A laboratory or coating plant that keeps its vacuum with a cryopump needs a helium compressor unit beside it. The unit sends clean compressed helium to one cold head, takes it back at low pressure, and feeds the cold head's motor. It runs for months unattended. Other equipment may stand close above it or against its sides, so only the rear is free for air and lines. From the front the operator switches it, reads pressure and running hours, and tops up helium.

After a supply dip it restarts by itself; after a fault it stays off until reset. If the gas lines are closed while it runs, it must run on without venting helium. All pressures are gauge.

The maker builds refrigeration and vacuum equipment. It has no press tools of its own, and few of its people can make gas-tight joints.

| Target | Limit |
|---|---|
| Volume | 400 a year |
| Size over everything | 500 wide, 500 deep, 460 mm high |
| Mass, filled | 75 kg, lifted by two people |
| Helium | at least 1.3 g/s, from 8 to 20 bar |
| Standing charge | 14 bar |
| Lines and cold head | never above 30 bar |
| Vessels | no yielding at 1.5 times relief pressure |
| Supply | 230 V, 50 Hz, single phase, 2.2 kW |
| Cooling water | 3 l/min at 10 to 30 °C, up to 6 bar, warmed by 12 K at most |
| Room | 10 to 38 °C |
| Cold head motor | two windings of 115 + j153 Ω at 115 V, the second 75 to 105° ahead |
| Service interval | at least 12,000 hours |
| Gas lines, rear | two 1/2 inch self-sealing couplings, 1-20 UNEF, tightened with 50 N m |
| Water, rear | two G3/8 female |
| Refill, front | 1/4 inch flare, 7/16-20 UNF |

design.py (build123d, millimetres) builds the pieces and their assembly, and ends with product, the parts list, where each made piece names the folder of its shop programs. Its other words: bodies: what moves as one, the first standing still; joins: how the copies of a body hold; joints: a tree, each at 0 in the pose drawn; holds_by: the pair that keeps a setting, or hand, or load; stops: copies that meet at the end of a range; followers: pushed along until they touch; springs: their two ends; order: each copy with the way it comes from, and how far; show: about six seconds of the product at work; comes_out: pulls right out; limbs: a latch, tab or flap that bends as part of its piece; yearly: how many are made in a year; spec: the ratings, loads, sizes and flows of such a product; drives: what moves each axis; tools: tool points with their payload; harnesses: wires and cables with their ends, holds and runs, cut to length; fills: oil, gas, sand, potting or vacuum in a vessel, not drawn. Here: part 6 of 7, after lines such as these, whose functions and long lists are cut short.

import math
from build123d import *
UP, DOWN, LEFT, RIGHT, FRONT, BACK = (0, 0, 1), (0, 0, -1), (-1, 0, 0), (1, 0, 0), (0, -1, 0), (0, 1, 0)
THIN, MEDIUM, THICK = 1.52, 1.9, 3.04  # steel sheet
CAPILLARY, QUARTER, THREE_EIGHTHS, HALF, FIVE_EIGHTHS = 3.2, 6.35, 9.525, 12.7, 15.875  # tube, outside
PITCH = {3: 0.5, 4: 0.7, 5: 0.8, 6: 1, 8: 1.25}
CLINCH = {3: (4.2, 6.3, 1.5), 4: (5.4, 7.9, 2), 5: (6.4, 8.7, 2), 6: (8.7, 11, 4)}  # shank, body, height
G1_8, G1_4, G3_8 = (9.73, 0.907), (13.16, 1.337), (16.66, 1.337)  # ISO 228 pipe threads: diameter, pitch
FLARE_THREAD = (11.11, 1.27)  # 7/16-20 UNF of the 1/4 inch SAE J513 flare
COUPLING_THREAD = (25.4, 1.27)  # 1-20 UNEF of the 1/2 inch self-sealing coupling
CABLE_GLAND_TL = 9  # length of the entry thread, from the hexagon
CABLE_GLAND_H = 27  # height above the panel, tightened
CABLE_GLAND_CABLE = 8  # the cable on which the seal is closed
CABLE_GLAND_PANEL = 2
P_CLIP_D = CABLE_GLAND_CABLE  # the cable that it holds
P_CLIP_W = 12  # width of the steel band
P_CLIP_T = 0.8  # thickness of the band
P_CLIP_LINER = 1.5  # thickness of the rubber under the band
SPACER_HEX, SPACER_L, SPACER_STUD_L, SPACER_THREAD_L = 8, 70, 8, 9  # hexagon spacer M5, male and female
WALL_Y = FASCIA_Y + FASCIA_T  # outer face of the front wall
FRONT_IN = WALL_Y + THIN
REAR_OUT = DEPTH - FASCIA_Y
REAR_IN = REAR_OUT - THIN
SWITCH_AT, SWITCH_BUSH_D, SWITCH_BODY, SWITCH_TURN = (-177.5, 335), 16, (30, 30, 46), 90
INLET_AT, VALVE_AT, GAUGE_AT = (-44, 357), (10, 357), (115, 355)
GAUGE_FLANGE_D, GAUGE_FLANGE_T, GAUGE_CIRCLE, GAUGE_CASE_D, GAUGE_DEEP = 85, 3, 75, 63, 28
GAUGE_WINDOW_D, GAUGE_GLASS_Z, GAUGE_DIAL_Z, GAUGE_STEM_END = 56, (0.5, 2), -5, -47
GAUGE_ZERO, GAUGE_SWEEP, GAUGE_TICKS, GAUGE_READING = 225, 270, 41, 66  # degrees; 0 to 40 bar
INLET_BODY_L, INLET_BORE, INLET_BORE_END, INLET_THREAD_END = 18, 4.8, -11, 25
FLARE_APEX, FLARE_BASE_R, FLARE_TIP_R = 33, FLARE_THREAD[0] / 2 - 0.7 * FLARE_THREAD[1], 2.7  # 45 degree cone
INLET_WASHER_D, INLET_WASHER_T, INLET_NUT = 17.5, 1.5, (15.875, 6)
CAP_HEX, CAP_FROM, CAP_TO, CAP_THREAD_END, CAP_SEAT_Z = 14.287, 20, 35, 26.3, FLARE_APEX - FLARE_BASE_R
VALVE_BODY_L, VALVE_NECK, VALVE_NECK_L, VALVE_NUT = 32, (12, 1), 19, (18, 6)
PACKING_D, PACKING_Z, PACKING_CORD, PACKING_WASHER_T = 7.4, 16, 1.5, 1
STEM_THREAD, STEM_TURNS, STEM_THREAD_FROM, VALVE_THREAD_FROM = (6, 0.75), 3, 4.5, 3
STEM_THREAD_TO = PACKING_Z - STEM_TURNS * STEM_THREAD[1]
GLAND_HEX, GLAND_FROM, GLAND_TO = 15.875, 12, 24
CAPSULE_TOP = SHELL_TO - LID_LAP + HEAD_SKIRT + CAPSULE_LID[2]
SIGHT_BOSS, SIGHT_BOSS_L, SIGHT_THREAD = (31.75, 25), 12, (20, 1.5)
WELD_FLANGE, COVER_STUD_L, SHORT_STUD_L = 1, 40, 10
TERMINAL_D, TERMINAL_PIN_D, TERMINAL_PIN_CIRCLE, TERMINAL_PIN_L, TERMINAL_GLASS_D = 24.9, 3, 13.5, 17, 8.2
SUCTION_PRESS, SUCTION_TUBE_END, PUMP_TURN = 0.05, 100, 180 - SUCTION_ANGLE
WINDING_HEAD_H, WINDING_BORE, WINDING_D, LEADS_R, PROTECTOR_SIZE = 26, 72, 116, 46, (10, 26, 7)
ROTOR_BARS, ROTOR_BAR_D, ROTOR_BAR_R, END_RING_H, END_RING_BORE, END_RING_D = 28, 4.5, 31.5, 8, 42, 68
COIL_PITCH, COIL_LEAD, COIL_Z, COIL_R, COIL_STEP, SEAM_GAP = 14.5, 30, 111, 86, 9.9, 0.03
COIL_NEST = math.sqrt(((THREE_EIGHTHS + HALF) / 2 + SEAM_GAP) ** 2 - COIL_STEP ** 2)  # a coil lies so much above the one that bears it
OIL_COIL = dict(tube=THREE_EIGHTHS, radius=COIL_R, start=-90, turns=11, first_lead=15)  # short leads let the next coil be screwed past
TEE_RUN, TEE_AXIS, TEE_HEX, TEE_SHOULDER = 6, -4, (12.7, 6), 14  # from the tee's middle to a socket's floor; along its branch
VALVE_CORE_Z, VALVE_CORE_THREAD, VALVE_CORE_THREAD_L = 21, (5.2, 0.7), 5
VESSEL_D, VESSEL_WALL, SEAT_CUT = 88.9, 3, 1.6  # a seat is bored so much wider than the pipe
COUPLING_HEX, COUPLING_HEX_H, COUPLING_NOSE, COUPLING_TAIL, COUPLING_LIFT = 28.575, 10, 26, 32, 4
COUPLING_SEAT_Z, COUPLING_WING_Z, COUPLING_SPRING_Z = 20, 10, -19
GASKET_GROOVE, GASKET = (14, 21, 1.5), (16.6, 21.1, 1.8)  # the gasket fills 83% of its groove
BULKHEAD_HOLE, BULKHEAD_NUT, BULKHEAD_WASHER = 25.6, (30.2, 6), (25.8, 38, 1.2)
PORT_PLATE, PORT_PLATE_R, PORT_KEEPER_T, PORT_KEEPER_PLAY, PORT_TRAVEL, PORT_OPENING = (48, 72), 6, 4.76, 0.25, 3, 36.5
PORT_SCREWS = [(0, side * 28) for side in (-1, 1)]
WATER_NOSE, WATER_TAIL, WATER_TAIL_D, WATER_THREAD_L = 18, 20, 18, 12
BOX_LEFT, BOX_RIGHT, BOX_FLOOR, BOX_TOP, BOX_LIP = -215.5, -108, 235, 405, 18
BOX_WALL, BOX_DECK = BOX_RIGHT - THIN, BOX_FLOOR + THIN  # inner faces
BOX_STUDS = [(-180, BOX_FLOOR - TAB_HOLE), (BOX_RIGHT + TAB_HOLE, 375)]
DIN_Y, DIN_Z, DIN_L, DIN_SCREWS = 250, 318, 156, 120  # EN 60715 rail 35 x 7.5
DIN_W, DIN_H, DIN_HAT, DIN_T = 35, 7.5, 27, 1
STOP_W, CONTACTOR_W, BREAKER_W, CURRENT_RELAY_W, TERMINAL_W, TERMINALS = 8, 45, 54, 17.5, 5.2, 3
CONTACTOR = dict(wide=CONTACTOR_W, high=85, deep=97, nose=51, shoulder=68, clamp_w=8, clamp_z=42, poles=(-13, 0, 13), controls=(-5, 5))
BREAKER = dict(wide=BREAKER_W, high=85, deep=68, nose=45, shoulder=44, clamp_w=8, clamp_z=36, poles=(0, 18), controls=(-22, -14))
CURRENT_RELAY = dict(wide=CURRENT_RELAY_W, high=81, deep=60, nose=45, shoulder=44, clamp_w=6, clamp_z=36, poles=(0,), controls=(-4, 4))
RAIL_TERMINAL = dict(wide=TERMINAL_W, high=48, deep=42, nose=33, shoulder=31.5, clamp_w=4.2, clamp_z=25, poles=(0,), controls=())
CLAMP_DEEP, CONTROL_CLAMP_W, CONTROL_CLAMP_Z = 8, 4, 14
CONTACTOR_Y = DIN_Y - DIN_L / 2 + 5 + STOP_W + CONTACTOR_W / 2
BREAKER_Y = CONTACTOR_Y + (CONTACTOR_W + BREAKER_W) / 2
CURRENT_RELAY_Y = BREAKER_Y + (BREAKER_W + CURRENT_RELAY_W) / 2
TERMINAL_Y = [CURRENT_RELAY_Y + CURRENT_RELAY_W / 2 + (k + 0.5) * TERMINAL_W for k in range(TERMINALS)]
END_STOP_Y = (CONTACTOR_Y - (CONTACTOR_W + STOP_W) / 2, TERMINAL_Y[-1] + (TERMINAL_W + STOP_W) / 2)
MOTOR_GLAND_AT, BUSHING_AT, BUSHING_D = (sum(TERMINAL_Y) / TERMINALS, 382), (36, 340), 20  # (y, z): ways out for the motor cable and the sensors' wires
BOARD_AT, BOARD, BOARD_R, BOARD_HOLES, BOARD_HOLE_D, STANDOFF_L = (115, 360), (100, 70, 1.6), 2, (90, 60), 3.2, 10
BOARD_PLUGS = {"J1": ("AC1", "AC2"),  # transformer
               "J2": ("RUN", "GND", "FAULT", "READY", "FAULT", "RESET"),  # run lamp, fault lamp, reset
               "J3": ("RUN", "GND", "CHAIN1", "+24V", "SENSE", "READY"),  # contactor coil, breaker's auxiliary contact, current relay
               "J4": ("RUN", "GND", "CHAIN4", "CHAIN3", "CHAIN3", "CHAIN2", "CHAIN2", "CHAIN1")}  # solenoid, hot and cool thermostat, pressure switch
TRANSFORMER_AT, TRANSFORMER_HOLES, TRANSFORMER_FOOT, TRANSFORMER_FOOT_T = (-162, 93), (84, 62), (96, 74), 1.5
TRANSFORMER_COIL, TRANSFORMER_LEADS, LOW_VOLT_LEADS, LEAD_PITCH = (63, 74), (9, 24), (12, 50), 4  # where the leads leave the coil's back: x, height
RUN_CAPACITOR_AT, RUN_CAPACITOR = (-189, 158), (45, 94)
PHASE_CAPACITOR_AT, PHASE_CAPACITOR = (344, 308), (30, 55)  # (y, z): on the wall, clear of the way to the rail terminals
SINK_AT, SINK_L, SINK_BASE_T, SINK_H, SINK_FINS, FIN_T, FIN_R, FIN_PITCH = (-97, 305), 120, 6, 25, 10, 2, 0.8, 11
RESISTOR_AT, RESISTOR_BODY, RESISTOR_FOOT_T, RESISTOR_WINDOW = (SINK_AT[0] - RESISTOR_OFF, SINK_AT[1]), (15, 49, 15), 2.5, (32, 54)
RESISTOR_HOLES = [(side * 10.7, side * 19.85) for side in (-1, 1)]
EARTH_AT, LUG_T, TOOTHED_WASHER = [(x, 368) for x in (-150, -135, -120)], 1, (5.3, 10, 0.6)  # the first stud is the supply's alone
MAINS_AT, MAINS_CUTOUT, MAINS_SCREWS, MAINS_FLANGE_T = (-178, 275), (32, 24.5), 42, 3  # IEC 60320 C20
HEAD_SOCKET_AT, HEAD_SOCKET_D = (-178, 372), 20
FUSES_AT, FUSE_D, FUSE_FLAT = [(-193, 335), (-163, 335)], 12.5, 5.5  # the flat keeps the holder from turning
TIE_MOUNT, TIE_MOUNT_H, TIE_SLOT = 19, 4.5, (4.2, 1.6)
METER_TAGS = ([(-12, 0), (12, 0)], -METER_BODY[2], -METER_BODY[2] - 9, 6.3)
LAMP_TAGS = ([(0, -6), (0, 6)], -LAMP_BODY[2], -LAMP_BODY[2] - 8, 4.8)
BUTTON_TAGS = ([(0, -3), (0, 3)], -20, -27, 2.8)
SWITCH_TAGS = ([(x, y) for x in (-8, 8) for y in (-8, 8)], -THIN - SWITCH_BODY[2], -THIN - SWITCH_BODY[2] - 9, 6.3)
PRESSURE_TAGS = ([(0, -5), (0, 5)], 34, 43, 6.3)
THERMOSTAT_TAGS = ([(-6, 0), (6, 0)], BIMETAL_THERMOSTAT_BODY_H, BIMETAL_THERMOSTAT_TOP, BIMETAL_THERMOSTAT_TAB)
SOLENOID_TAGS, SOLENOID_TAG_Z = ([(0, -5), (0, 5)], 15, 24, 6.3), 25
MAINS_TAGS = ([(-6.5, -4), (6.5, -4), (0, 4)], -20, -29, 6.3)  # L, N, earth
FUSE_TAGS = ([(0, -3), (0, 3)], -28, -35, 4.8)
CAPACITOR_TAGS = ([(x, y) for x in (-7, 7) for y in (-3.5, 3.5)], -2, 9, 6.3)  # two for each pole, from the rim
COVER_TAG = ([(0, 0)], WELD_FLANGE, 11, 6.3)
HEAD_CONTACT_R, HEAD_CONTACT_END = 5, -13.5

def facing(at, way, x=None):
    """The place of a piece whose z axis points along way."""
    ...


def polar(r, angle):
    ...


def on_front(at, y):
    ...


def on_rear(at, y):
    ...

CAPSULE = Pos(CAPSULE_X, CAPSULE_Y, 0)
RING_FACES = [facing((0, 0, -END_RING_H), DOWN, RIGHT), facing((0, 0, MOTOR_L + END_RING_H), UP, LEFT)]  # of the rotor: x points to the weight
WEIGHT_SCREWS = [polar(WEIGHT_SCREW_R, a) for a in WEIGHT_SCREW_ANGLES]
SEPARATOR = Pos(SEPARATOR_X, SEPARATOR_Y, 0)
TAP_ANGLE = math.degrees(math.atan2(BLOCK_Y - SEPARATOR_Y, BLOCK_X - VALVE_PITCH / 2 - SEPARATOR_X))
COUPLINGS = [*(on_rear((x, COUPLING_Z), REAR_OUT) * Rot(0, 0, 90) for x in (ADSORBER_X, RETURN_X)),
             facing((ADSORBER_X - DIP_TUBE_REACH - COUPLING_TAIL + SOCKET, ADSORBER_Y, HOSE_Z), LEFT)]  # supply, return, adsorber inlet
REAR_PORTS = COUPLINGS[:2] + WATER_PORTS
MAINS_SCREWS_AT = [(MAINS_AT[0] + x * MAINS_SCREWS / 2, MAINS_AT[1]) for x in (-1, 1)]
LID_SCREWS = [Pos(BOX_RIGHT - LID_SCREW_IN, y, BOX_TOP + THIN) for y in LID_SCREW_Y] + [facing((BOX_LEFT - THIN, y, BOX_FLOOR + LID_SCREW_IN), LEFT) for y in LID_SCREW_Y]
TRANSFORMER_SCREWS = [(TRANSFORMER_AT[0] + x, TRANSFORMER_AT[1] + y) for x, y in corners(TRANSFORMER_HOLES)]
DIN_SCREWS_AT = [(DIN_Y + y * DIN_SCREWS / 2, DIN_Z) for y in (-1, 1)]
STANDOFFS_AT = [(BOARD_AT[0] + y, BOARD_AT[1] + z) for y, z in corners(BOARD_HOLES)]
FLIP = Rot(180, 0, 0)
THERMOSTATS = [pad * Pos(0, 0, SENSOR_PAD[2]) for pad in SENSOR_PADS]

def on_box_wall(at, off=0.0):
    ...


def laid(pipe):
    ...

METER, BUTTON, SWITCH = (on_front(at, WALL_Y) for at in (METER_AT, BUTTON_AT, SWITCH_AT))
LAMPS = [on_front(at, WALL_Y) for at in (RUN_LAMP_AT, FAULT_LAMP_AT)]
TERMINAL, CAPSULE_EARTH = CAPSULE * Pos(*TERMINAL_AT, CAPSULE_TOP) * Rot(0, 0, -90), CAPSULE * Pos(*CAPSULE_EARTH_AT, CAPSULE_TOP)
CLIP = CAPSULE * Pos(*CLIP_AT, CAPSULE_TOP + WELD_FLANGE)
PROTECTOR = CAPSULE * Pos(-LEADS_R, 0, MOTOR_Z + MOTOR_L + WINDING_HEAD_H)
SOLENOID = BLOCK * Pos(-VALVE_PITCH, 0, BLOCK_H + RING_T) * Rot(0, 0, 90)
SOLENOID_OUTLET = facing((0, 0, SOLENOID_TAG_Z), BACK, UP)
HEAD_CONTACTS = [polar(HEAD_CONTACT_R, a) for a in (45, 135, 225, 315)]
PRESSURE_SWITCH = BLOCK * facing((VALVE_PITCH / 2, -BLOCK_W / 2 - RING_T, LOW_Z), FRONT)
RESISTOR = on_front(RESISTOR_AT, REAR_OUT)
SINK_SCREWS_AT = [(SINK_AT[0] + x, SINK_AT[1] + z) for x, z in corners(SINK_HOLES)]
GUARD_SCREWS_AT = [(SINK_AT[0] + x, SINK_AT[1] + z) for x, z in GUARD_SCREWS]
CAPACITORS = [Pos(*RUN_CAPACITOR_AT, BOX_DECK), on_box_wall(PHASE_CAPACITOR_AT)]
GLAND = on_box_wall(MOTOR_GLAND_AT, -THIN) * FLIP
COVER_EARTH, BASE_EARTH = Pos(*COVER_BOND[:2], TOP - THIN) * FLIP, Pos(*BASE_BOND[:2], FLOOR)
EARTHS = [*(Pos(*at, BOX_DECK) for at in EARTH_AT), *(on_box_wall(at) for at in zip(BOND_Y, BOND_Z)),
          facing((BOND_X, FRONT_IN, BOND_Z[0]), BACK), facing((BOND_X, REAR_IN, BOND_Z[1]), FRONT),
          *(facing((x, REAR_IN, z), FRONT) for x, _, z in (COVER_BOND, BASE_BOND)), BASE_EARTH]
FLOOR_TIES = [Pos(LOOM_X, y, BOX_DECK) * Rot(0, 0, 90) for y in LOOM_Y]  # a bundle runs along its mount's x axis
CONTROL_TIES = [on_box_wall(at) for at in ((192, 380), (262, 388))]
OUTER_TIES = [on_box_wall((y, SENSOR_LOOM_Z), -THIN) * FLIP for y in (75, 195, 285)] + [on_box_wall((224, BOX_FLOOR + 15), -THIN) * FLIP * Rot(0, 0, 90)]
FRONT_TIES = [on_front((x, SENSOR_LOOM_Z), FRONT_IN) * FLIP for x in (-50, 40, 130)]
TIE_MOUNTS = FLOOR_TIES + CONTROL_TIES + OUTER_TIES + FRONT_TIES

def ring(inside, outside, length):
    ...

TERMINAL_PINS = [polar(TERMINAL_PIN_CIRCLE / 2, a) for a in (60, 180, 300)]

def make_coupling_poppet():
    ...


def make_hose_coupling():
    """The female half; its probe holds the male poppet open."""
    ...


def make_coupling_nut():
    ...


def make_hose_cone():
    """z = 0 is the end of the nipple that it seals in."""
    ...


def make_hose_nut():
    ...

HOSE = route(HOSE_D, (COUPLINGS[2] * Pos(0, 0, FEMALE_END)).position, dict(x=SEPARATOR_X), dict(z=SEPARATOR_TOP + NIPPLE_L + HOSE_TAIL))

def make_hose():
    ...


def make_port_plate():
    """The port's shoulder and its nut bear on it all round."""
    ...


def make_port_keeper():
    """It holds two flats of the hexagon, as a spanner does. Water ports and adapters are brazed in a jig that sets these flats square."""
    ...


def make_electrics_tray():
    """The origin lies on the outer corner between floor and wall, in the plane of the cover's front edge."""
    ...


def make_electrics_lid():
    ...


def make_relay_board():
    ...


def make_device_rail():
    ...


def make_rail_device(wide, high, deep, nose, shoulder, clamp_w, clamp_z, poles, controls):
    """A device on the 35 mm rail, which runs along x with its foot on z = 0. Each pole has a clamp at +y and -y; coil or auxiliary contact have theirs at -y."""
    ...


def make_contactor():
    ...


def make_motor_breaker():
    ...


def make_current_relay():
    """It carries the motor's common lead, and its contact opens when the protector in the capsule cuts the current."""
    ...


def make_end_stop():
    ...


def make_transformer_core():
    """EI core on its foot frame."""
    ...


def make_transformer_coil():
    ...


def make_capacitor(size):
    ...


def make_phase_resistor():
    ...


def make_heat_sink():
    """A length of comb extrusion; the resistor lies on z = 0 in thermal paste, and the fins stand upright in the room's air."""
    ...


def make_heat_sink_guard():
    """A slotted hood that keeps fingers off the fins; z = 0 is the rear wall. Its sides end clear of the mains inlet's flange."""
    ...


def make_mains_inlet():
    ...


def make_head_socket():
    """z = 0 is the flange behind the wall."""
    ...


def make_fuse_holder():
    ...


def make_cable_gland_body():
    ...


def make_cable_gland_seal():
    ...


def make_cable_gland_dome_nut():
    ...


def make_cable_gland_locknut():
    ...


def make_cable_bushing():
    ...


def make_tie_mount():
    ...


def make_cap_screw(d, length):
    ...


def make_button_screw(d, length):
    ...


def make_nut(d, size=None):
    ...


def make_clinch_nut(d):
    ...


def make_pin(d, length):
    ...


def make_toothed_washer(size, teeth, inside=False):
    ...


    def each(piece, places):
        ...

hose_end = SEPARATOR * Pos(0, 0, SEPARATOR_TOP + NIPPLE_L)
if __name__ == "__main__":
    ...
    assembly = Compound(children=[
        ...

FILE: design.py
        *each(make_coupling_poppet(), [*COUPLINGS[:2], COUPLINGS[2] * Pos(0, 0, -COUPLING_LIFT)]),  # Coupling poppet
        *each(ring(11, 13, COUPLING_WING_Z - COUPLING_SPRING_Z), [place * Pos(0, 0, COUPLING_SPRING_Z) for place in COUPLINGS[:2]]),  # Coupling spring
        COUPLINGS[2] * Pos(0, 0, COUPLING_SPRING_Z) * ring(11, 13, COUPLING_WING_Z - COUPLING_SPRING_Z - COUPLING_LIFT),  # Joined coupling spring-1
        *each(ring(*GASKET), [place * Pos(0, 0, COUPLING_NOSE - GASKET_GROOVE[2]) for place in COUPLINGS]),  # Coupling gasket
        *each(make_port_plate(), REAR_PORTS),  # Port plate
        *each(make_port_keeper(), [port * Pos(0, 0, -THIN - PORT_KEEPER_T) for port in REAR_PORTS]),  # Port keeper
        *each(make_button_screw(5, 10), [port * Pos(*at, THICK) for port in REAR_PORTS for at in PORT_SCREWS]),  # Keeper screw
        *each(make_toothed_washer(BULKHEAD_WASHER, 16, inside=True), [port * Pos(0, 0, THICK) for port in REAR_PORTS]),  # Bulkhead washer
        *each(make_nut(COUPLING_THREAD[0], BULKHEAD_NUT), [port * Pos(0, 0, THICK + BULKHEAD_WASHER[2]) for port in REAR_PORTS]),  # Bulkhead nut
        COUPLINGS[2] * make_hose_coupling(),  # Hose coupling-1
        COUPLINGS[2] * make_coupling_nut(),  # Hose coupling nut-1
        laid(HOSE) * make_hose(),  # Metal hose-1
        hose_end * make_hose_cone(),  # Hose cone-1
        hose_end * make_hose_nut(),  # Hose nut-1

        Pos(BOX_RIGHT, 0, BOX_FLOOR) * make_electrics_tray(),  # Electrics tray-1
        Pos(BOX_RIGHT, 0, BOX_FLOOR) * make_electrics_lid(),  # Electrics lid-1
        *each(make_pin(4, 10), [facing((x, y, z), way) for y, way in ((WALL_Y, BACK), (REAR_OUT, FRONT)) for x, z in BOX_STUDS]),  # Tray stud
        *each(make_nut(4), [facing((x, y, z), way) for y, way in ((FRONT_IN + THIN, BACK), (REAR_IN - THIN, FRONT)) for x, z in BOX_STUDS]),  # Tray nut
        *each(make_button_screw(4, 8), LID_SCREWS),  # Lid screw
        *each(make_clinch_nut(4), [place * Pos(0, 0, -2 * THIN) * FLIP for place in LID_SCREWS]),  # Lid nut
        GLAND * make_cable_gland_body(),  # Cable gland-1
        GLAND * make_cable_gland_seal(),  # Cable gland seal-1
        GLAND * make_cable_gland_dome_nut(),  # Cable gland dome nut-1
        GLAND * Pos(0, 0, CABLE_GLAND_PANEL - THIN) * make_cable_gland_locknut(),  # Cable gland locknut-1
        on_box_wall(BUSHING_AT, -THIN) * FLIP * make_cable_bushing(),  # Cable bushing-1
        on_box_wall((DIN_Y, DIN_Z)) * make_device_rail(),  # Device rail-1
        *each(make_button_screw(4, 6), [on_box_wall(at, DIN_T) for at in DIN_SCREWS_AT]),  # Device rail screw
        *each(make_clinch_nut(4), [on_box_wall(at, -THIN) * FLIP for at in DIN_SCREWS_AT]),  # Device rail nut
        on_box_wall((CONTACTOR_Y, DIN_Z)) * make_contactor(),  # Contactor-1
        on_box_wall((BREAKER_Y, DIN_Z)) * make_motor_breaker(),  # Motor breaker-1
        on_box_wall((CURRENT_RELAY_Y, DIN_Z)) * make_current_relay(),  # Current relay-1
        *each(make_rail_device(**RAIL_TERMINAL), [on_box_wall((y, DIN_Z)) for y in TERMINAL_Y[:-1]]),  # Rail terminal
        on_box_wall((TERMINAL_Y[-1], DIN_Z)) * make_rail_device(**RAIL_TERMINAL),  # Earth terminal-1
        *each(make_end_stop(), [on_box_wall((y, DIN_Z)) for y in END_STOP_Y]),  # End stop
        on_box_wall(BOARD_AT, STANDOFF_L - THIN) * make_relay_board(),  # Relay board-1
        *each(ring(3, CLINCH[3][0], STANDOFF_L), [on_box_wall(at, -THIN) for at in STANDOFFS_AT]),  # Standoff
        *each(make_button_screw(3, 6), [on_box_wall(at, STANDOFF_L - THIN + BOARD[2]) for at in STANDOFFS_AT]),  # Board screw
        Pos(*TRANSFORMER_AT, BOX_DECK) * make_transformer_core(),  # Transformer core-1
        Pos(*TRANSFORMER_AT, BOX_DECK) * make_transformer_coil(),  # Transformer coil-1
        *each(make_cap_screw(4, 8), [Pos(*at, BOX_DECK + TRANSFORMER_FOOT_T) for at in TRANSFORMER_SCREWS]),  # Transformer screw
        *each(make_clinch_nut(4), [Pos(*at, BOX_FLOOR) * FLIP for at in TRANSFORMER_SCREWS]),  # Transformer nut
        CAPACITORS[0] * make_capacitor(RUN_CAPACITOR),  # Run capacitor-1
        CAPACITORS[1] * make_capacitor(PHASE_CAPACITOR),  # Phase capacitor-1
        RESISTOR * make_phase_resistor(),  # Phase resistor-1
        *each(make_cap_screw(3, 8), [RESISTOR * Pos(*at, RESISTOR_FOOT_T) for at in RESISTOR_HOLES]),  # Resistor screw
        on_rear(SINK_AT, REAR_OUT) * make_heat_sink(),  # Heat sink-1
        *each(make_button_screw(4, 8), [on_front(at, REAR_IN) for at in SINK_SCREWS_AT]),  # Sink screw
        on_rear(SINK_AT, REAR_OUT) * make_heat_sink_guard(),  # Heat sink guard-1
        *each(make_button_screw(4, 6), [on_rear(at, REAR_OUT + THIN) for at in GUARD_SCREWS_AT]),  # Guard screw
        *each(make_clinch_nut(4), [on_rear(at, REAR_IN) * FLIP for at in GUARD_SCREWS_AT]),  # Guard nut
        *each(make_nut(8, (13, 4)), [place * Pos(0, 0, -THIN) * FLIP for place in CAPACITORS]),  # Capacitor nut
        *each(make_pin(5, 16), [place * Pos(0, 0, -THICK if place is BASE_EARTH else -THIN) for place in EARTHS]),  # Earth stud
        *each(make_toothed_washer(TOOTHED_WASHER, 8), EARTHS),  # Earth washer
        *each(make_nut(5), [place * Pos(0, 0, TOOTHED_WASHER[2] + LUG_T) for place in EARTHS]),  # Earth nut
        *each(make_tie_mount(), TIE_MOUNTS),  # Tie mount
        on_rear(MAINS_AT, REAR_OUT) * make_mains_inlet(),  # Mains inlet-1
        *each(make_button_screw(3, 8), [on_rear(at, REAR_OUT + MAINS_FLANGE_T) for at in MAINS_SCREWS_AT]),  # Mains inlet screw
        *each(make_clinch_nut(3), [on_rear(at, REAR_IN) * FLIP for at in MAINS_SCREWS_AT]),  # Mains inlet nut
        on_rear(HEAD_SOCKET_AT, REAR_IN) * make_head_socket(),  # Cold head socket-1
        on_rear(HEAD_SOCKET_AT, REAR_OUT) * make_nut(HEAD_SOCKET_D, (23, 2.5)),  # Cold head socket nut-1
        *each(make_fuse_holder(), [on_rear(at, REAR_OUT) for at in FUSES_AT]),  # Fuse holder
        *each(make_nut(FUSE_D, (15, 3)), [on_rear(at, REAR_IN) * FLIP for at in FUSES_AT]),  # Fuse holder nut
    ])


# ================================================================ Product
def made(name, material, finish, **more):
    return {name: {"folder": name.lower().replace(" ", "_"), "material": material, "finish": finish, **more}}


def standard(what, *names, **more):
    return {name: {"bought": what, **more} for name in names}


def unit(what, *parts, **more):
    """A bought unit: each part is (name, material, finish, grams) and its threads."""
    return {name: {"bought": what, "material": material, "finish": finish, "grams": grams, **({"threads": threads} if threads else {}), **more}
            for name, material, finish, grams, *threads in parts}


def thermostat(name, degrees):
    return unit(f"bimetal disc thermostat, {degrees} C, opens when hot, 10 A", (name, "phenolic", "black plastic", 2.4), (f"{name} cap", "aluminium", "aluminium", 0.8),
                (f"{name} bracket", "zinc steel", "zinc steel", 1.5), (f"{name} tabs", "tinned brass", "tin", 1.4))


def weld_stud(name, d, length, grams):
    return unit(f"weld stud M{d} x {length}, ISO 13918 PT, steel 4.8, copper plated", (name, STEEL, "copper", grams, thread(True, (d, PITCH[d]), WELD_FLANGE, length)))


def thread(male, size, start, end):
    start, end = ((0, 0, p) if isinstance(p, (int, float)) else p for p in (start, end))
    return {"male": male, "d": size[0], "pitch": size[1], "from": start, "to": end}


def relieved(size, shoulder, tip):
    return thread(True, size, shoulder + math.copysign(1.5 * size[1], tip - shoulder), tip)


def copies(name, last, first=1):
    return [f"{name}-{k}" for k in range(first, last + 1)]


def joined(how, host, *others):
    return [[other, host, how] for other in others]


def put(way, travel, *names, **more):
    return {"put": list(names), "from": list(way), "travel": travel, **more}


def led(path, *names):
    return {"put": list(names), "path": path}


def screwed_over(coil, *inner):
    """A coil is run up over the inner ones like a nut, in the gap between their turns, where it clears their leads."""
    return put(DOWN, (OIL_COIL["turns"] + 1) * COIL_PITCH, coil, lead=COIL_PITCH, at=point(CAPSULE),
               aside={name: [0, 0, COIL_NEST - COIL_PITCH / 2 - 0.4] for name in inner})


def group(name, *steps):
    return {"group": name, "steps": list(steps)}


def first(*names):
    return {"put": list(names)}


def point(place, x=0.0, y=0.0, z=0.0):
    return list((place * Pos(x, y, z)).position)


def slide(name, place, axis, stroke, **more):
    return {"name": name, "type": "slide", "on": "frame", "moves": name, "at": place, "axis": axis, "range": [0, stroke], **more}


def reading(bar):
    return round(GAUGE_SWEEP * bar / GAUGE_BAR - GAUGE_READING, 1)


def pumping(start, end, lift):
    """The roller orbits, and only creeps round under the vane."""
    share = min(1, end / (360 * (SHOW_TURNS - 1)))
    return {"move": {"shaft": end, "roller": round(-0.97 * end), "reed": lift, "bypass": 2 if share == 1 else 0,
                     "pointer": reading(STATIC_BAR + share * (SUPPLY_BAR - STATIC_BAR))}, "seconds": (end - start) / SHOW_SPEED, "steady": True}


SHEET, GALVANISED, STEEL, BRASS, IRON = "steel DC01", "galvanised steel DX51D", "mild steel S235", "brass C360", "cast iron GJL-300"
HEAD_STEEL = "pressure vessel steel P355"  # the unpierced crowns bear 300 MPa at the test pressure of 39 bar
BLACK, GREY, ZINC = "#1d1b1b paint", "grey paint", "zinc steel"
VANE_WAY = (*polar(1, PUMP_TURN), 0)
TAP_WAY = (*polar(1, TAP_ANGLE), 0)
RPM, STATIC_BAR, SUPPLY_BAR, GAUGE_BAR = 2880, 14, 20, 40
SHOW_TURNS, SHOW_SPEED = 4, 450  # degrees a second


# ================================================================ Wiring
def turned(place, way):
    return list((place * Pos(way)).position - place.position)


def wire_end(on, by, place, pins, out, **more):
    """Pins, numbered from 1, and the way out are given in the coordinates of the place."""
    pins = [point(place, *pin) for pin in pins]
    return {"on": on, "by": by, "at": [sum(axis) / len(pins) for axis in zip(*pins)], "out": turned(place, out),
            "pins": {str(k): pin for k, pin in enumerate(pins, 1)}, **more}


def spades(on, place, places, root, tip, wide):
    return wire_end(on, f"spade {wide}", place, [(*at, tip) for at in places], UP if tip > root else DOWN)


def ferrules(on, y, device, way, poles=None):
    """In the upper or lower clamps of a device on the rail."""
    return wire_end(on, "ferrule", Pos(BOX_WALL - device["clamp_z"], y, DIN_Z + way[2] * device["high"] / 2), [(0, x, 0) for x in poles or device["poles"]], way)


def control_ferrules(on, y, device):
    return ferrules(on, y, {**device, "clamp_z": CONTROL_CLAMP_Z}, UP, device["controls"])


def leads(on, place, count):
    return wire_end(on, "lead", place, [((k - (count - 1) / 2) * LEAD_PITCH, 0, 0) for k in range(count)], UP)


def transformer_leads(at, count):
    return leads("Transformer coil-1", Pos(*TRANSFORMER_AT, BOX_DECK) * facing((at[0], TRANSFORMER_COIL[1] / 2, at[1]), BACK), count)


def winding_leads(angle, count):
    return leads("Stator winding-1", CAPSULE * Rot(0, 0, angle) * facing((LEADS_R, 0, PROTECTOR.position.Z), UP, BACK), count)


def protector_lead(way):
    return leads("Motor protector-1", PROTECTOR * facing((0, way[1] * PROTECTOR_SIZE[1] / 2, PROTECTOR_SIZE[2] / 2), way), 1)


def terminal_flags(side):
    return {f"pin {k}": wire_end(f"Terminal pin-{k}", "flag 6.3", TERMINAL, [(*at, side * (TERMINAL_PIN_L - 3))], LEFT) for k, at in enumerate(TERMINAL_PINS, 1)}


def lug(on, d, place, out):
    return {"on": on, "by": f"ring M{d}", "at": point(place), "out": out, "row": turned(place, UP)}


def earth_lug(k, out):
    return lug(f"Earth stud-{k}", 5, EARTHS[k - 1] * Pos(0, 0, TOOTHED_WASHER[2]), out)


def board_plug(ref):
    return {"board": "Relay board-1", "ref": ref}


def tie_mounts(places):
    return [f"Tie mount-{TIE_MOUNTS.index(place) + 1}" for place in places]


def ties(mounts, *bundles):
    """A cable tie on each mount, round a bundle of that diameter."""
    return {f"tie {k}": {"tie": copy, "at": point(mount, z=TIE_MOUNT_H + d / 2), "along": turned(mount, RIGHT)}
            for k, (copy, mount, d) in enumerate(zip(tie_mounts(mounts), mounts, bundles), 1)}


def fork(at, along):
    return {"at": at, "along": along}


def sleeved(*via):
    return {"via": via, "cover": "sleeve"}


WIRED, MOTOR_AMPS, MAINS_AMPS, AUXILIARY_AMPS, HEAD_AMPS = "Tray nut-4", 8.9, 9.5, 4, 0.89
MOTOR_CORES = (("COMMON", "brown", MOTOR_AMPS), ("MAIN", "grey", 7), ("AUXILIARY", "black", AUXILIARY_AMPS), ("PE", "green-yellow", 0))
MOTOR_CLAMPS = [("Current relay-1", CURRENT_RELAY_Y, CURRENT_RELAY),
                *((name, y, RAIL_TERMINAL) for name, y in zip((*copies("Rail terminal", TERMINALS - 1), "Earth terminal-1"), TERMINAL_Y))]

LEADS_Z = CAPSULE_TOP - TERMINAL_PIN_L
STATOR_LEADS = {
    "name": "Stator leads", "after": "Stator core-1",
    "ends": {"winding": winding_leads(225, 2), "protector": protector_lead(FRONT), **terminal_flags(-1)},
    "holds": {"fork": fork((3, 122, LEADS_Z), BACK), "pins": fork((35, 153, LEADS_Z), FRONT)},
    "runs": [["winding", 60, "fork"], ["protector", 62, (0, 102, LEADS_Z - 21), "fork"], ["fork", 78, (19, 167, LEADS_Z), "pins"],
             ["pins", 30, "pin 1"], ["pins", 19, "pin 2"], ["pins", 30, "pin 3"]],
    "wires": [[net, start, f"pin {k}.1", f"1.5 mm2 PTFE {colour}", amps]
              for k, (start, (net, colour, amps)) in enumerate(zip(("protector.1", "winding.1", "winding.2"), MOTOR_CORES), 1)]}

PROTECTOR_LEAD = {
    "name": "Protector lead", "after": "Stator core-1",
    "ends": {"protector": protector_lead(BACK), "winding": winding_leads(110, 1)},
    "runs": [["protector", 52, "winding"]],
    "wires": [["WINDINGS", "protector.1", "winding.1", "1.5 mm2 PTFE brown", MOTOR_AMPS]]}

EARTH_LEAD = {
    "name": "Earth lead", "after": WIRED,
    "ends": {"inlet": spades("Mains inlet-1", on_rear(MAINS_AT, REAR_OUT), MAINS_TAGS[0][2:], *MAINS_TAGS[1:]), "stud": earth_lug(1, LEFT)},
    "runs": [["inlet", 115, (-194, 332, 276), (-200, 354, 248), "stud"]],
    "wires": [["PE", "inlet.1", "stud.1", "2.5 mm2 green-yellow"]]}

EARTH_STRAPS = [{
    "name": f"{wall} earth strap", "after": WIRED,
    "ends": {"tray": earth_lug(k, out), "wall": earth_lug(k + 2, RIGHT)},
    "runs": [["tray", 40, "wall"]],
    "wires": [["PE", "tray.1", "wall.1", "2.5 mm2 green-yellow"]]} for wall, k, out in (("Front", 4, FRONT), ("Rear", 5, BACK))]

BASE_STRAP = {
    "name": "Base earth strap", "after": WIRED,
    "ends": {"wall": earth_lug(9, DOWN), "base": earth_lug(10, BACK)},
    "runs": [["wall", 72, "base"]],
    "wires": [["PE", "wall.1", "base.1", "2.5 mm2 green-yellow"]]}

# Its loop lets the strap be plugged on before the cover is lowered
COVER_STRAP = {
    "name": "Cover earth strap", "after": WIRED,
    "ends": {"wall": earth_lug(8, RIGHT), "cover": spades("Cover earth tab-1", COVER_EARTH, *COVER_TAG)},
    "runs": [["wall", 150, (-22, 368, 335), (-55, 350, 345), "cover"]],
    "wires": [["PE", "wall.1", "cover.1", "2.5 mm2 green-yellow"]]}

MAINS_LOOM = {
    "name": "Mains loom", "after": WIRED,
    "ends": {"inlet": spades("Mains inlet-1", on_rear(MAINS_AT, REAR_OUT), MAINS_TAGS[0][:2], *MAINS_TAGS[1:]),
             **{f"stud {k}": earth_lug(k, FRONT) for k in (2, 3)},
             "switch": spades("Mains switch-1", SWITCH, *SWITCH_TAGS), "meter": spades("Hour meter case-1", METER, *METER_TAGS),
             "breaker": ferrules("Motor breaker-1", BREAKER_Y, BREAKER, DOWN), "contactor": ferrules("Contactor-1", CONTACTOR_Y, CONTACTOR, DOWN),
             "head pole": ferrules("Contactor-1", CONTACTOR_Y, CONTACTOR, UP, CONTACTOR["poles"][:1]), "transformer": transformer_leads(TRANSFORMER_LEADS, 4),
             **{f"X{k}": ferrules(*clamp, DOWN) for k, clamp in enumerate(MOTOR_CLAMPS, 1)},
             **{f"fuse {k}": spades(f"Fuse holder-{k}", on_rear(at, REAR_OUT), *FUSE_TAGS) for k, at in enumerate(FUSES_AT, 1)},
             "run": spades("Run capacitor-1", CAPACITORS[0] * Pos(0, 0, RUN_CAPACITOR[1]), *CAPACITOR_TAGS),
             "phase": spades("Phase capacitor-1", CAPACITORS[1] * Pos(0, 0, PHASE_CAPACITOR[1]), *CAPACITOR_TAGS),
             **{f"resistor {k}": wire_end("Phase resistor-1", "lead", RESISTOR, [(0, way[1] * RESISTOR_BODY[1] / 2, RESISTOR_BODY[2] / 2)], way)
                for k, way in enumerate((FRONT, BACK), 1)},
             "socket": wire_end("Cold head socket-1", "solder", on_rear(HEAD_SOCKET_AT, REAR_IN), [(*at, HEAD_CONTACT_END) for at in HEAD_CONTACTS], DOWN)},
    "holds": {**ties(FLOOR_TIES, 12.5, 12.5, 11, 8), "front riser": fork((-155, 152, 318), UP), "panel": fork((-172, 112, 356), FRONT),
              "rail": fork((-134, 308, 266), UP), "rear riser": fork((-169, 310, 298), UP)},
    "runs": [["tie 1", 57, "tie 2", 41, "tie 3", 47, "tie 4", 58, "inlet"], ["tie 4", 43, "stud 2"], ["tie 4", 52, "stud 3"],
             ["tie 1", 53, "transformer"], ["tie 1", 85, "contactor"], ["tie 2", 49, "breaker"],
             ["tie 1", 88, "front riser", 61, "panel", 47, "switch"], ["panel", 52, "meter"],
             ["front riser", 95, (-174, 152, 372), "run"], ["front riser", 110, (-152, 178, 384), "head pole"],
             ["tie 3", 41, "X1"], ["tie 3", 47, "rail"], *(["rail", length, f"X{k}"] for k, length in enumerate((25, 24, 25), 2)),
             ["tie 3", 78, "rear riser", 110, "socket"], ["rear riser", 65, "fuse 1"], ["rear riser", 60, "fuse 2"], ["rear riser", 88, (-200, 320, 322), "phase"],
             ["rear riser", 135, (-172, 322, 312), (-150, 335, 278), (-132, 366, 264), "resistor 1"], ["rear riser", 125, (-150, 330, 340), (-132, 366, 346), "resistor 2"]],

    # Two wires in one clamp of the breaker or the contactor share a twin ferrule
    "wires": [["L", "inlet.1", "switch.1", "2.5 mm2 brown", MAINS_AMPS], ["N", "inlet.2", "switch.3", "2.5 mm2 blue", MAINS_AMPS],
              ["L1", "switch.2", "breaker.1", "2.5 mm2 black", MAINS_AMPS], ["N1", "switch.4", "breaker.2", "2.5 mm2 blue", MAINS_AMPS],
              ["L1", "breaker.1", "fuse 1.1", "1.5 mm2 black", 0.6], ["L2", "fuse 1.2", "transformer.1", "0.75 mm2 black", 0.6],
              ["N1", "breaker.2", "transformer.2", "1.5 mm2 blue", 0.6],
              ["COMMON", "contactor.3", "X1.1", "1.5 mm2 black", MOTOR_AMPS], ["MAIN", "contactor.2", "X2.1", "1.5 mm2 blue", 7],
              ["MAIN", "contactor.2", "run.1", "1.5 mm2 blue", AUXILIARY_AMPS], ["AUXILIARY", "run.3", "X3.1", "1.5 mm2 black", AUXILIARY_AMPS],
              ["COMMON", "contactor.3", "meter.1", "1 mm2 black", 0.01], ["MAIN", "run.2", "meter.2", "1 mm2 blue", 0.01],
              ["115V", "transformer.3", "head pole.1", "0.75 mm2 red", HEAD_AMPS], ["115V_ON", "contactor.1", "fuse 2.1", "0.75 mm2 red", HEAD_AMPS],
              ["HEAD1", "fuse 2.2", "phase.1", "0.75 mm2 red", HEAD_AMPS], ["HEAD1", "phase.2", "socket.1", "0.75 mm2 red", 0.6],
              ["SHIFTED", "phase.3", "resistor 1.1", "0.75 mm2 silicone violet", 0.6], ["HEAD2", "resistor 2.1", "socket.2", "0.75 mm2 silicone violet", 0.6],
              ["HEAD0", "transformer.4", "socket.3", "0.75 mm2 white", HEAD_AMPS],
              ["PE", "stud 3.1", "X4.1", "1.5 mm2 green-yellow"], ["PE", "stud 2.1", "socket.4", "1.5 mm2 green-yellow"]]}

CONTACTOR_LINKS = {
    "name": "Contactor links", "after": WIRED,
    "ends": {"breaker": ferrules("Motor breaker-1", BREAKER_Y, BREAKER, UP), "contactor": ferrules("Contactor-1", CONTACTOR_Y, CONTACTOR, UP, CONTACTOR["poles"][1:])},
    "runs": [["breaker", 80, "contactor"]],
    "wires": [["L3", "breaker.1", "contactor.2", "1.5 mm2 black", MOTOR_AMPS], ["N3", "breaker.2", "contactor.1", "1.5 mm2 blue", MOTOR_AMPS]]}

# The bow between pipe and clip takes up the capsule's shaking
CLIP_AXIS = P_CLIP_D / 2 + P_CLIP_LINER + P_CLIP_T
MOTOR_CABLE = {
    "name": "Motor cable", "after": WIRED,
    "ends": {**{f"X{k}": ferrules(*clamp, UP) for k, clamp in enumerate(MOTOR_CLAMPS, 1)},
             "box": {"by": "strip", "at": point(GLAND, z=-CABLE_GLAND_TL - 2), "along": RIGHT},
             "capsule": {"by": "strip", "at": point(CLIP, 0, -P_CLIP_W, CLIP_AXIS), "along": FRONT},
             **terminal_flags(1), "earth": lug("Capsule earth stud-1", 4, CAPSULE_EARTH * Pos(0, 0, WELD_FLANGE), BACK)},
    "holds": {"gland": {"by": "Cable gland seal-1", "at": point(GLAND, z=CABLE_GLAND_H / 2), "along": RIGHT},
              "pipe": {"tie": "Refill pipe-1", "at": (VALVE_AT[0], 228, VALVE_AT[1] - (QUARTER + CABLE_GLAND_CABLE) / 2 - 0.2), "along": (*polar(1, -45), 0)},
              "clip": {"by": "Cable clip liner-1", "at": point(CLIP, z=CLIP_AXIS), "along": FRONT, "after": "Cable clip-1"}},
    "runs": [*([f"X{k}", length, "box"] for k, length in enumerate((43, 46, 46, 46), 1)), ["gland", 140, "pipe", 75, "clip"],
             *({"via": via, "cover": "shrink"} for via in (["box", 24.5, "gland"], ["clip", P_CLIP_W, "capsule"])),
             ["capsule", 28, "pin 1"], ["capsule", 19, "pin 2"], ["capsule", 30.5, "pin 3"], ["capsule", 37, "earth"]],
    "cables": [{"kind": "4x1.5 silicone cable", "d": CABLE_GLAND_CABLE, "from": "box", "to": "capsule",
                "cores": [[net, str(k), str(k), colour, amps] for k, (net, colour, amps) in enumerate(MOTOR_CORES, 1)]}],
    "wires": [[net, *ends, f"1.5 mm2 silicone {colour}", amps] for k, (net, colour, amps) in enumerate(MOTOR_CORES, 1)
              for ends in ((f"X{k}.1", f"box.{k}"), (f"capsule.{k}", "earth.1" if net == "PE" else f"pin {k}.1"))]}


def board_wires(ref, kind, *pairs):
    """Two wires from a plug of the board to each end; a pair is (end, colour, amps)."""
    return [[net, f"{ref}.{k + 1}", f"{end}.{k % 2 + 1}", f"0.5 mm2 {kind}{'blue' if net == 'GND' else colour}", amps]
            for k, net in enumerate(BOARD_PLUGS[ref]) for end, colour, amps in [pairs[k // 2]]]


# Sleeves give the low-voltage wires a second insulation against the mains loom
BOARD_SUPPLY = {
    "name": "Board supply", "after": "Board screw-4",
    "ends": {"J1": board_plug("J1"), "transformer": transformer_leads(LOW_VOLT_LEADS, 2)},
    "runs": [sleeved("J1", 53, "transformer")],
    "wires": board_wires("J1", "", ("transformer", "orange", 1.2))}

PANEL_LOOM = {
    "name": "Panel loom", "after": WIRED,
    "ends": {"J2": board_plug("J2"), "run": spades("Run lamp-1", LAMPS[0], *LAMP_TAGS), "fault": spades("Fault lamp-1", LAMPS[1], *LAMP_TAGS),
             "reset": spades("Reset switch-1", BUTTON, *BUTTON_TAGS)},
    "holds": {"fork": fork((-152, 76, 338), FRONT)},
    "runs": [sleeved("J2", 34, "fork", 33, "run"), sleeved("fork", 38, "fault"), sleeved("fork", 65, (-172, 60, 358), "reset")],
    "wires": board_wires("J2", "", ("run", "orange", 0.05), ("fault", "white", 0.05), ("reset", "grey", 0.02))}

COIL_LOOM = {
    "name": "Coil loom", "after": WIRED,
    "ends": {"J3": board_plug("J3"), "coil": control_ferrules("Contactor-1", CONTACTOR_Y, CONTACTOR), "auxiliary": control_ferrules("Motor breaker-1", BREAKER_Y, BREAKER),
             "current": control_ferrules("Current relay-1", CURRENT_RELAY_Y, CURRENT_RELAY)},
    "holds": ties(CONTROL_TIES, 5.5, 3.5),
    "runs": [sleeved("J3", 26, "tie 1", 27, "coil"), sleeved("tie 1", 58, "auxiliary"), sleeved("tie 1", 75, "tie 2", 47, "current")],
    "wires": board_wires("J3", "", ("coil", "orange", 0.25), ("auxiliary", "grey", 0.03), ("current", "violet", 0.03))}

SENSOR_LOOM = {
    "name": "Sensor loom", "after": WIRED,
    "ends": {"J4": board_plug("J4"), "solenoid": spades("Solenoid coil-1", SOLENOID * SOLENOID_OUTLET, *SOLENOID_TAGS),
             "hot": spades("Hot thermostat tabs-1", THERMOSTATS[0], *THERMOSTAT_TAGS), "cool": spades("Cool thermostat tabs-1", THERMOSTATS[1], *THERMOSTAT_TAGS),
             "pressure": spades("Pressure switch-1", PRESSURE_SWITCH, *PRESSURE_TAGS)},
    "holds": {**ties(OUTER_TIES + FRONT_TIES, 6.5, 6.5, *[4.5] * 5), "fork": fork((-91, 36, 320), DOWN),
              "pipe": {"tie": "Refill pipe-1", "at": (24, 244.5, 322), "along": RIGHT},
              "vessel": {"by": "tape", "on": "Separator shell-1", "at": point(SEPARATOR, 0, -VESSEL_D / 2 - 2.5, 150), "along": DOWN}},
    "runs": [sleeved("J4", 76, (BOX_RIGHT, *BUSHING_AT), "fork", 57, "tie 1", 121, "tie 2", 91, "tie 3", 125, "solenoid"),
             sleeved("tie 2", 58, "tie 4", 120, "vessel", 90, "cool"), sleeved("tie 2", 148, "pipe", 72, (56, 230, 310), "pressure"),
             sleeved("fork", 64, "tie 5", 91, "tie 6", 91, "tie 7", 135, "hot")],
    "wires": board_wires("J4", "silicone ", ("solenoid", "orange", 0.35), ("hot", "white", 0.03), ("cool", "grey", 0.03), ("pressure", "violet", 0.03))}

product = {
    "name": "Helium compressor unit for a cryopump",
    "yearly": 400,
    "pieces": {
        **made("Base", SHEET, BLACK), **made("Base rib", SHEET, BLACK), **made("Front wall", SHEET, BLACK), **made("Rear wall", SHEET, BLACK),
        **made("Fascia", "aluminium 5052-H32", "#262221 paint"), **made("Cover", SHEET, "#f4673a paint"),
        **made("Handle rail", "aluminium 6063-T6", "aluminium"), **made("Sight tube", STEEL, BLACK),
        **made("Refill keeper", SHEET, BLACK), **made("Heat sink guard", SHEET, BLACK),
        **unit("weld-on earth tab 6.3 x 0.8, steel, copper plated", ("Cover earth tab", STEEL, "copper", 0.8)),
        **unit("rubber foot 30 x 15, screw hole M5, 21 kg", ("Rubber foot", "rubber", "black rubber", 9.9), ("Foot washer", ZINC, ZINC, 0.8)),
        **unit("self-adhesive write-on label 72 x 26", ("Service label", "PET", "white plastic", 0.4)),
        **unit("slotted low-head screw M4 x 8, head 9 x 1.3", ("Cover screw", "stainless steel 304", "stainless", 1.3, thread(True, (4, 0.7), 0, -8))),
        **standard("ISO10642 M3x8", "Fascia screw", finish="blackened steel"),
        **standard("ISO4762 M5x10", "Foot screw"), **standard("STUD M5x16", "Handle stud", "Earth stud"),
        **standard("ISO4032 M5", "Handle nut", "Earth nut"), **standard("ISO7040 M5", "Terminal cover nut", "Clip nut"),
        **standard("CLINCH M3", "Front wall nut", "Mains inlet nut"),
        **standard("CLINCH M4", "Cover nut", "Lid nut", "Device rail nut", "Transformer nut", "Guard nut"),
        **standard("CLINCH M5", "Foot nut", "Bracket nut"), **standard("CLINCH M6", "Base nut"),

        **unit("hour meter 230 V 50 Hz 1 W, 7 digits, front 56 x 30", ("Hour meter case", "ABS V0", "#8f8d94 plastic", 42),
               ("Hour meter face", "ABS V0", "#cfc8cf plastic", 1), ("Hour meter drums", "acetal (POM)", "#37302f plastic", 5),
               ("Hour meter clamp", "PA6", "black plastic", 4)),
        **unit("snap-in indicator lamp 13 x 28, green, 24 V 1 W", ("Run lamp", "PA6", "black plastic", 5), ("Run lamp lens", "PC", "#2c6b40 plastic", 0.5)),
        **unit("snap-in indicator lamp 13 x 28, white, 24 V 1 W", ("Fault lamp", "PA6", "black plastic", 5), ("Fault lamp lens", "PC", "#bfb0a0 plastic", 0.5)),
        **unit("snap-in push button switch 12 mm, red, 24 V 1 A", ("Reset switch", "PA6", "black plastic", 4), ("Reset button", "PC", "#cc2a22 plastic", 0.7)),
        **unit("rotary cam switch 20 A 400 V, 2-pole, 0-1 at 90 degrees, central fixing 16 mm",
               ("Mains switch", "PA6 V0", "black plastic", 55, thread(True, (SWITCH_BUSH_D, 1), -THIN, 3.5)),
               ("Mains switch nut", "PA6", "black plastic", 1, thread(False, (SWITCH_BUSH_D, 1), 0, 3)),
               ("Mains knob", "PA6", "black plastic", 10), ("Mains knob screw", ZINC, ZINC, 0.5)),
        **unit("pressure gauge 63 with front flange 85, 0 to 40 bar, G1/4 at the back", ("Gauge case", "stainless steel 304", "chrome", 115),
               ("Gauge window", "acrylic", "clear", 5), ("Gauge dial", "aluminium", "white paint", 6),
               ("Gauge stem", "brass", "brass", 55, thread(True, G1_4, GAUGE_STEM_END, -GAUGE_DEEP - 8)), ("Gauge pointer", "aluminium", "black paint", 0.3)),
        **unit("slotted countersunk screw ISO 2009 M3 x 10", ("Gauge screw", "stainless steel 304", "stainless", 0.6, thread(True, (3, 0.5), -1.3, -10))),
        **unit("gauge sealing washer G1/4, EN 837-1", ("Gauge washer", "copper", "copper", 0.5)),
        **unit("gauge solder nipple DIN 16284 for G1/4", ("Gauge nipple", "brass", "brass", 9)),
        **unit("gauge union nut DIN 16284 G1/4", ("Gauge union nut", "brass", "brass", 20, thread(False, G1_4, -2, 10))),

        **made("Refill inlet", BRASS, "nickel", threads=[relieved(FLARE_THREAD, 0, INLET_THREAD_END)]),
        **made("Refill cap", BRASS, "nickel", threads=[thread(False, FLARE_THREAD, CAP_FROM, CAP_THREAD_END)]),
        **unit("bulkhead washer 7/16 inch, 17.5 x 1.5", ("Inlet washer", "stainless steel 304", "stainless", 1.6)),
        **unit("bulkhead lock nut 7/16-20 UNF", ("Inlet nut", "stainless steel 304", "stainless", 5.5, thread(False, FLARE_THREAD, 0, INLET_NUT[1]))),
        **made("Refill valve body", BRASS, "brass", threads=[relieved(VALVE_NECK, 0, VALVE_NECK_L), thread(False, STEM_THREAD, VALVE_THREAD_FROM, PACKING_Z)]),
        **made("Refill stem", "stainless steel 303", "stainless", threads=[thread(True, STEM_THREAD, STEM_THREAD_FROM, STEM_THREAD_TO)]),
        **made("Packing washer", BRASS, "brass"), **made("Gland nut", BRASS, "brass", threads=[thread(False, VALVE_NECK, GLAND_FROM, VALVE_NECK_L)]),
        **made("Refill knob", "acetal (POM)", "black plastic"),
        **standard("ISO4035 M12x1", "Valve panel nut", finish="brass"), **standard("ORING 5x1.5", "Packing ring", material="rubber FKM"),
        **standard("ISO4026 M3x6", "Knob set screw"),

        **made("Capsule shell", STEEL, BLACK), **made("Capsule bottom", HEAD_STEEL, BLACK), **made("Capsule top", HEAD_STEEL, BLACK),
        **made("Capsule leg", STEEL, BLACK), **made("Small stub", STEEL, BLACK), **made("Suction stub", STEEL, BLACK),
        **made("Suction tube", STEEL, "copper"), **made("Suction collar", BRASS, "brass"), **made("Sight boss", STEEL, BLACK), **made("Oil tube", STEEL, BLACK),
        **unit("access tee 3/8 inch with capillary ends and a 1/4 inch flare", ("Oil tee", "brass", "brass", 22, relieved(FLARE_THREAD, TEE_SHOULDER, INLET_THREAD_END),
               thread(False, VALVE_CORE_THREAD, VALVE_CORE_Z, FLARE_APEX - FLARE_TIP_R))),
        **unit("refrigeration valve core, thread 5V1", ("Oil valve core", "brass", "nickel", 1.5, thread(True, VALVE_CORE_THREAD, VALVE_CORE_Z, VALVE_CORE_Z + VALVE_CORE_THREAD_L))),
        **made("Oil cap", BRASS, "nickel", folder="refill_cap", threads=[thread(False, FLARE_THREAD, CAP_FROM, CAP_THREAD_END)]),
        **made("Cylinder", IRON, "cast iron"), **made("Main bearing", IRON, "cast iron"), **made("Lower bearing", IRON, "cast iron"),
        **made("Crankshaft", "ductile iron GJS-600", "steel"), **made("Roller", IRON, "steel"), **made("Vane", "tool steel O1", "steel"),
        **made("Vane spring", "spring steel", "steel"), **made("Discharge reed", "spring steel", "steel"), **made("Reed stop", SHEET, "steel"),
        **made("Spring cup", STEEL, "steel"), **made("Oil pickup", BRASS, "brass"), **made("Terminal cover", "PBT-GF30 V0", "black plastic"),
        **made("Muffler", SHEET, "steel"), **made("Lower weight", BRASS, "brass"), **made("Upper weight", BRASS, "brass"),
        **standard("ISO4762 M4x20", "Lower weight screw"), **standard("ISO4762 M4x12", "Upper weight screw"),
        **standard("ISO4762 M6x55", "Pump screw"), **standard("ISO4762 M5x30", "Setting screw"),
        **standard("ISO2338 3x10", "Reed pin"), **standard("ISO4762 M4x10", "Reed screw", "Muffler screw"),
        **unit("wedge-locking washer pair M6, DIN 25201, 6.5 x 10.8 x 1.8", ("Pump lock washer", "spring steel", "steel", 0.8)),
        **unit("wedge-locking washer pair M4, DIN 25201, 4.4 x 7.6 x 1.8", ("Small lock washer", "spring steel", "steel", 0.4)),
        **unit("hermetic motor set 230 V 50 Hz 1700 W, 2-pole, 132 x 100, with thermal protector",
               ("Stator core", "electrical steel M400-50A", "steel", 6150), ("Stator winding", "copper winding", "copper", 1900),
               ("Slot liner", "polyester film", "white plastic", 1.5), ("Motor protector", ZINC, ZINC, 8), ("Rotor core", "electrical steel M400-50A", "steel", 2260),
               ("Rotor cage", "aluminium", "aluminium", 215,
                *(thread(False, (4, PITCH[4]), point(face, *at), point(face, *at, -END_RING_H)) for face in RING_FACES for at in WEIGHT_SCREWS))),
        **unit("glass-sealed weld-in terminal, 3 pins, 600 V 25 A", ("Terminal body", STEEL, "steel", 22), ("Terminal seals", "glass", "#27496b plastic", 4),
               ("Terminal pin", "stainless steel 430", "tin", 1.6)),
        **weld_stud("Terminal cover stud", 5, COVER_STUD_L, 5.3), **weld_stud("Clip stud", 5, SHORT_STUD_L, 1.5), **weld_stud("Capsule earth stud", 4, SHORT_STUD_L, 1),
        **unit("P-clip 8 mm, band 12 wide, rubber-lined steel, M5", ("Cable clip", ZINC, ZINC, 4.5), ("Cable clip liner", "rubber EPDM", "black rubber", 1.2)),
        **unit("fused oil sight glass M20 x 1.5, 60 bar", ("Sight plug", STEEL, "blackened steel", 35, thread(True, SIGHT_THREAD, 0, -10)), ("Sight glass", "glass", "clear", 3)),
        **unit("compressor mounting grommet 34 x 30", ("Rubber mount", "rubber CR", "black rubber", 26)),
        **unit("steel spacer sleeve 10 x 6.6 x 31", ("Mount sleeve", STEEL, ZINC, 11)),
        **unit("penny washer M6, 25 x 1.5", ("Mount washer", STEEL, ZINC, 5.4)), **standard("ISO4017 M6x45", "Mount bolt"),

        **{name: piece for tube in ("Oil coil", "Water coil", "Helium coil", "Water pipe", "Discharge pipe", "Cooled gas pipe", "Tap pipe", "Tap riser", "Return pipe",
                                    "Tank pipe", "Suction pipe", "Oil feed pipe", "Oil return pipe", "Drain pipe", "Refill pipe", "Refill link", "Gauge pipe")
           for name, piece in made(tube, "copper", "copper").items()},
        **unit("hexagon spacer M5 x 70, male and female, steel", ("Clip spacer", STEEL, ZINC, 30, thread(True, (5, PITCH[5]), 0, -SPACER_STUD_L),
               thread(False, (5, PITCH[5]), SPACER_L - SPACER_THREAD_L, SPACER_L))),
        **unit("P-clip 3.2 mm, band 12 wide, rubber-lined steel, M5", ("Pipe clip", ZINC, ZINC, 3.4), ("Pipe clip liner", "rubber EPDM", "black rubber", 0.6), flexible=True),
        **standard("ISO4762 M5x10", "Pipe clip screw"),
        **made("Cooler post", "stainless steel 304", "stainless"), **made("Thermostat pad", BRASS, "brass"),
        **made("Water port", BRASS, "brass", threads=[relieved(COUPLING_THREAD, 0, WATER_NOSE), thread(False, G3_8, WATER_NOSE - WATER_THREAD_L, WATER_NOSE)]),
        **unit("copper capillary elbow 1/2 inch, short ends for brazing", ("Water elbow", "copper", "copper", 11)),
        **unit("copper capillary elbow 3/8 inch", ("Gas elbow", "copper", "copper", 8)),
        **unit("copper capillary reducing elbow 3/8 x 1/4 inch", ("Oil elbow", "copper", "copper", 9)),
        **thermostat("Hot thermostat", 110), **thermostat("Cool thermostat", 40),
        **standard("ISO4762 M3x6", "Thermostat screw"), **standard("ISO4017 M6x12", "Post screw", "Adsorber screw"), **standard("ISO7089 M6", "Adsorber washer"),

        **made("Separator base", STEEL, GREY), **made("Drain stub", STEEL, GREY), **made("Separator shell", STEEL, GREY), **made("Vessel head", HEAD_STEEL, GREY),
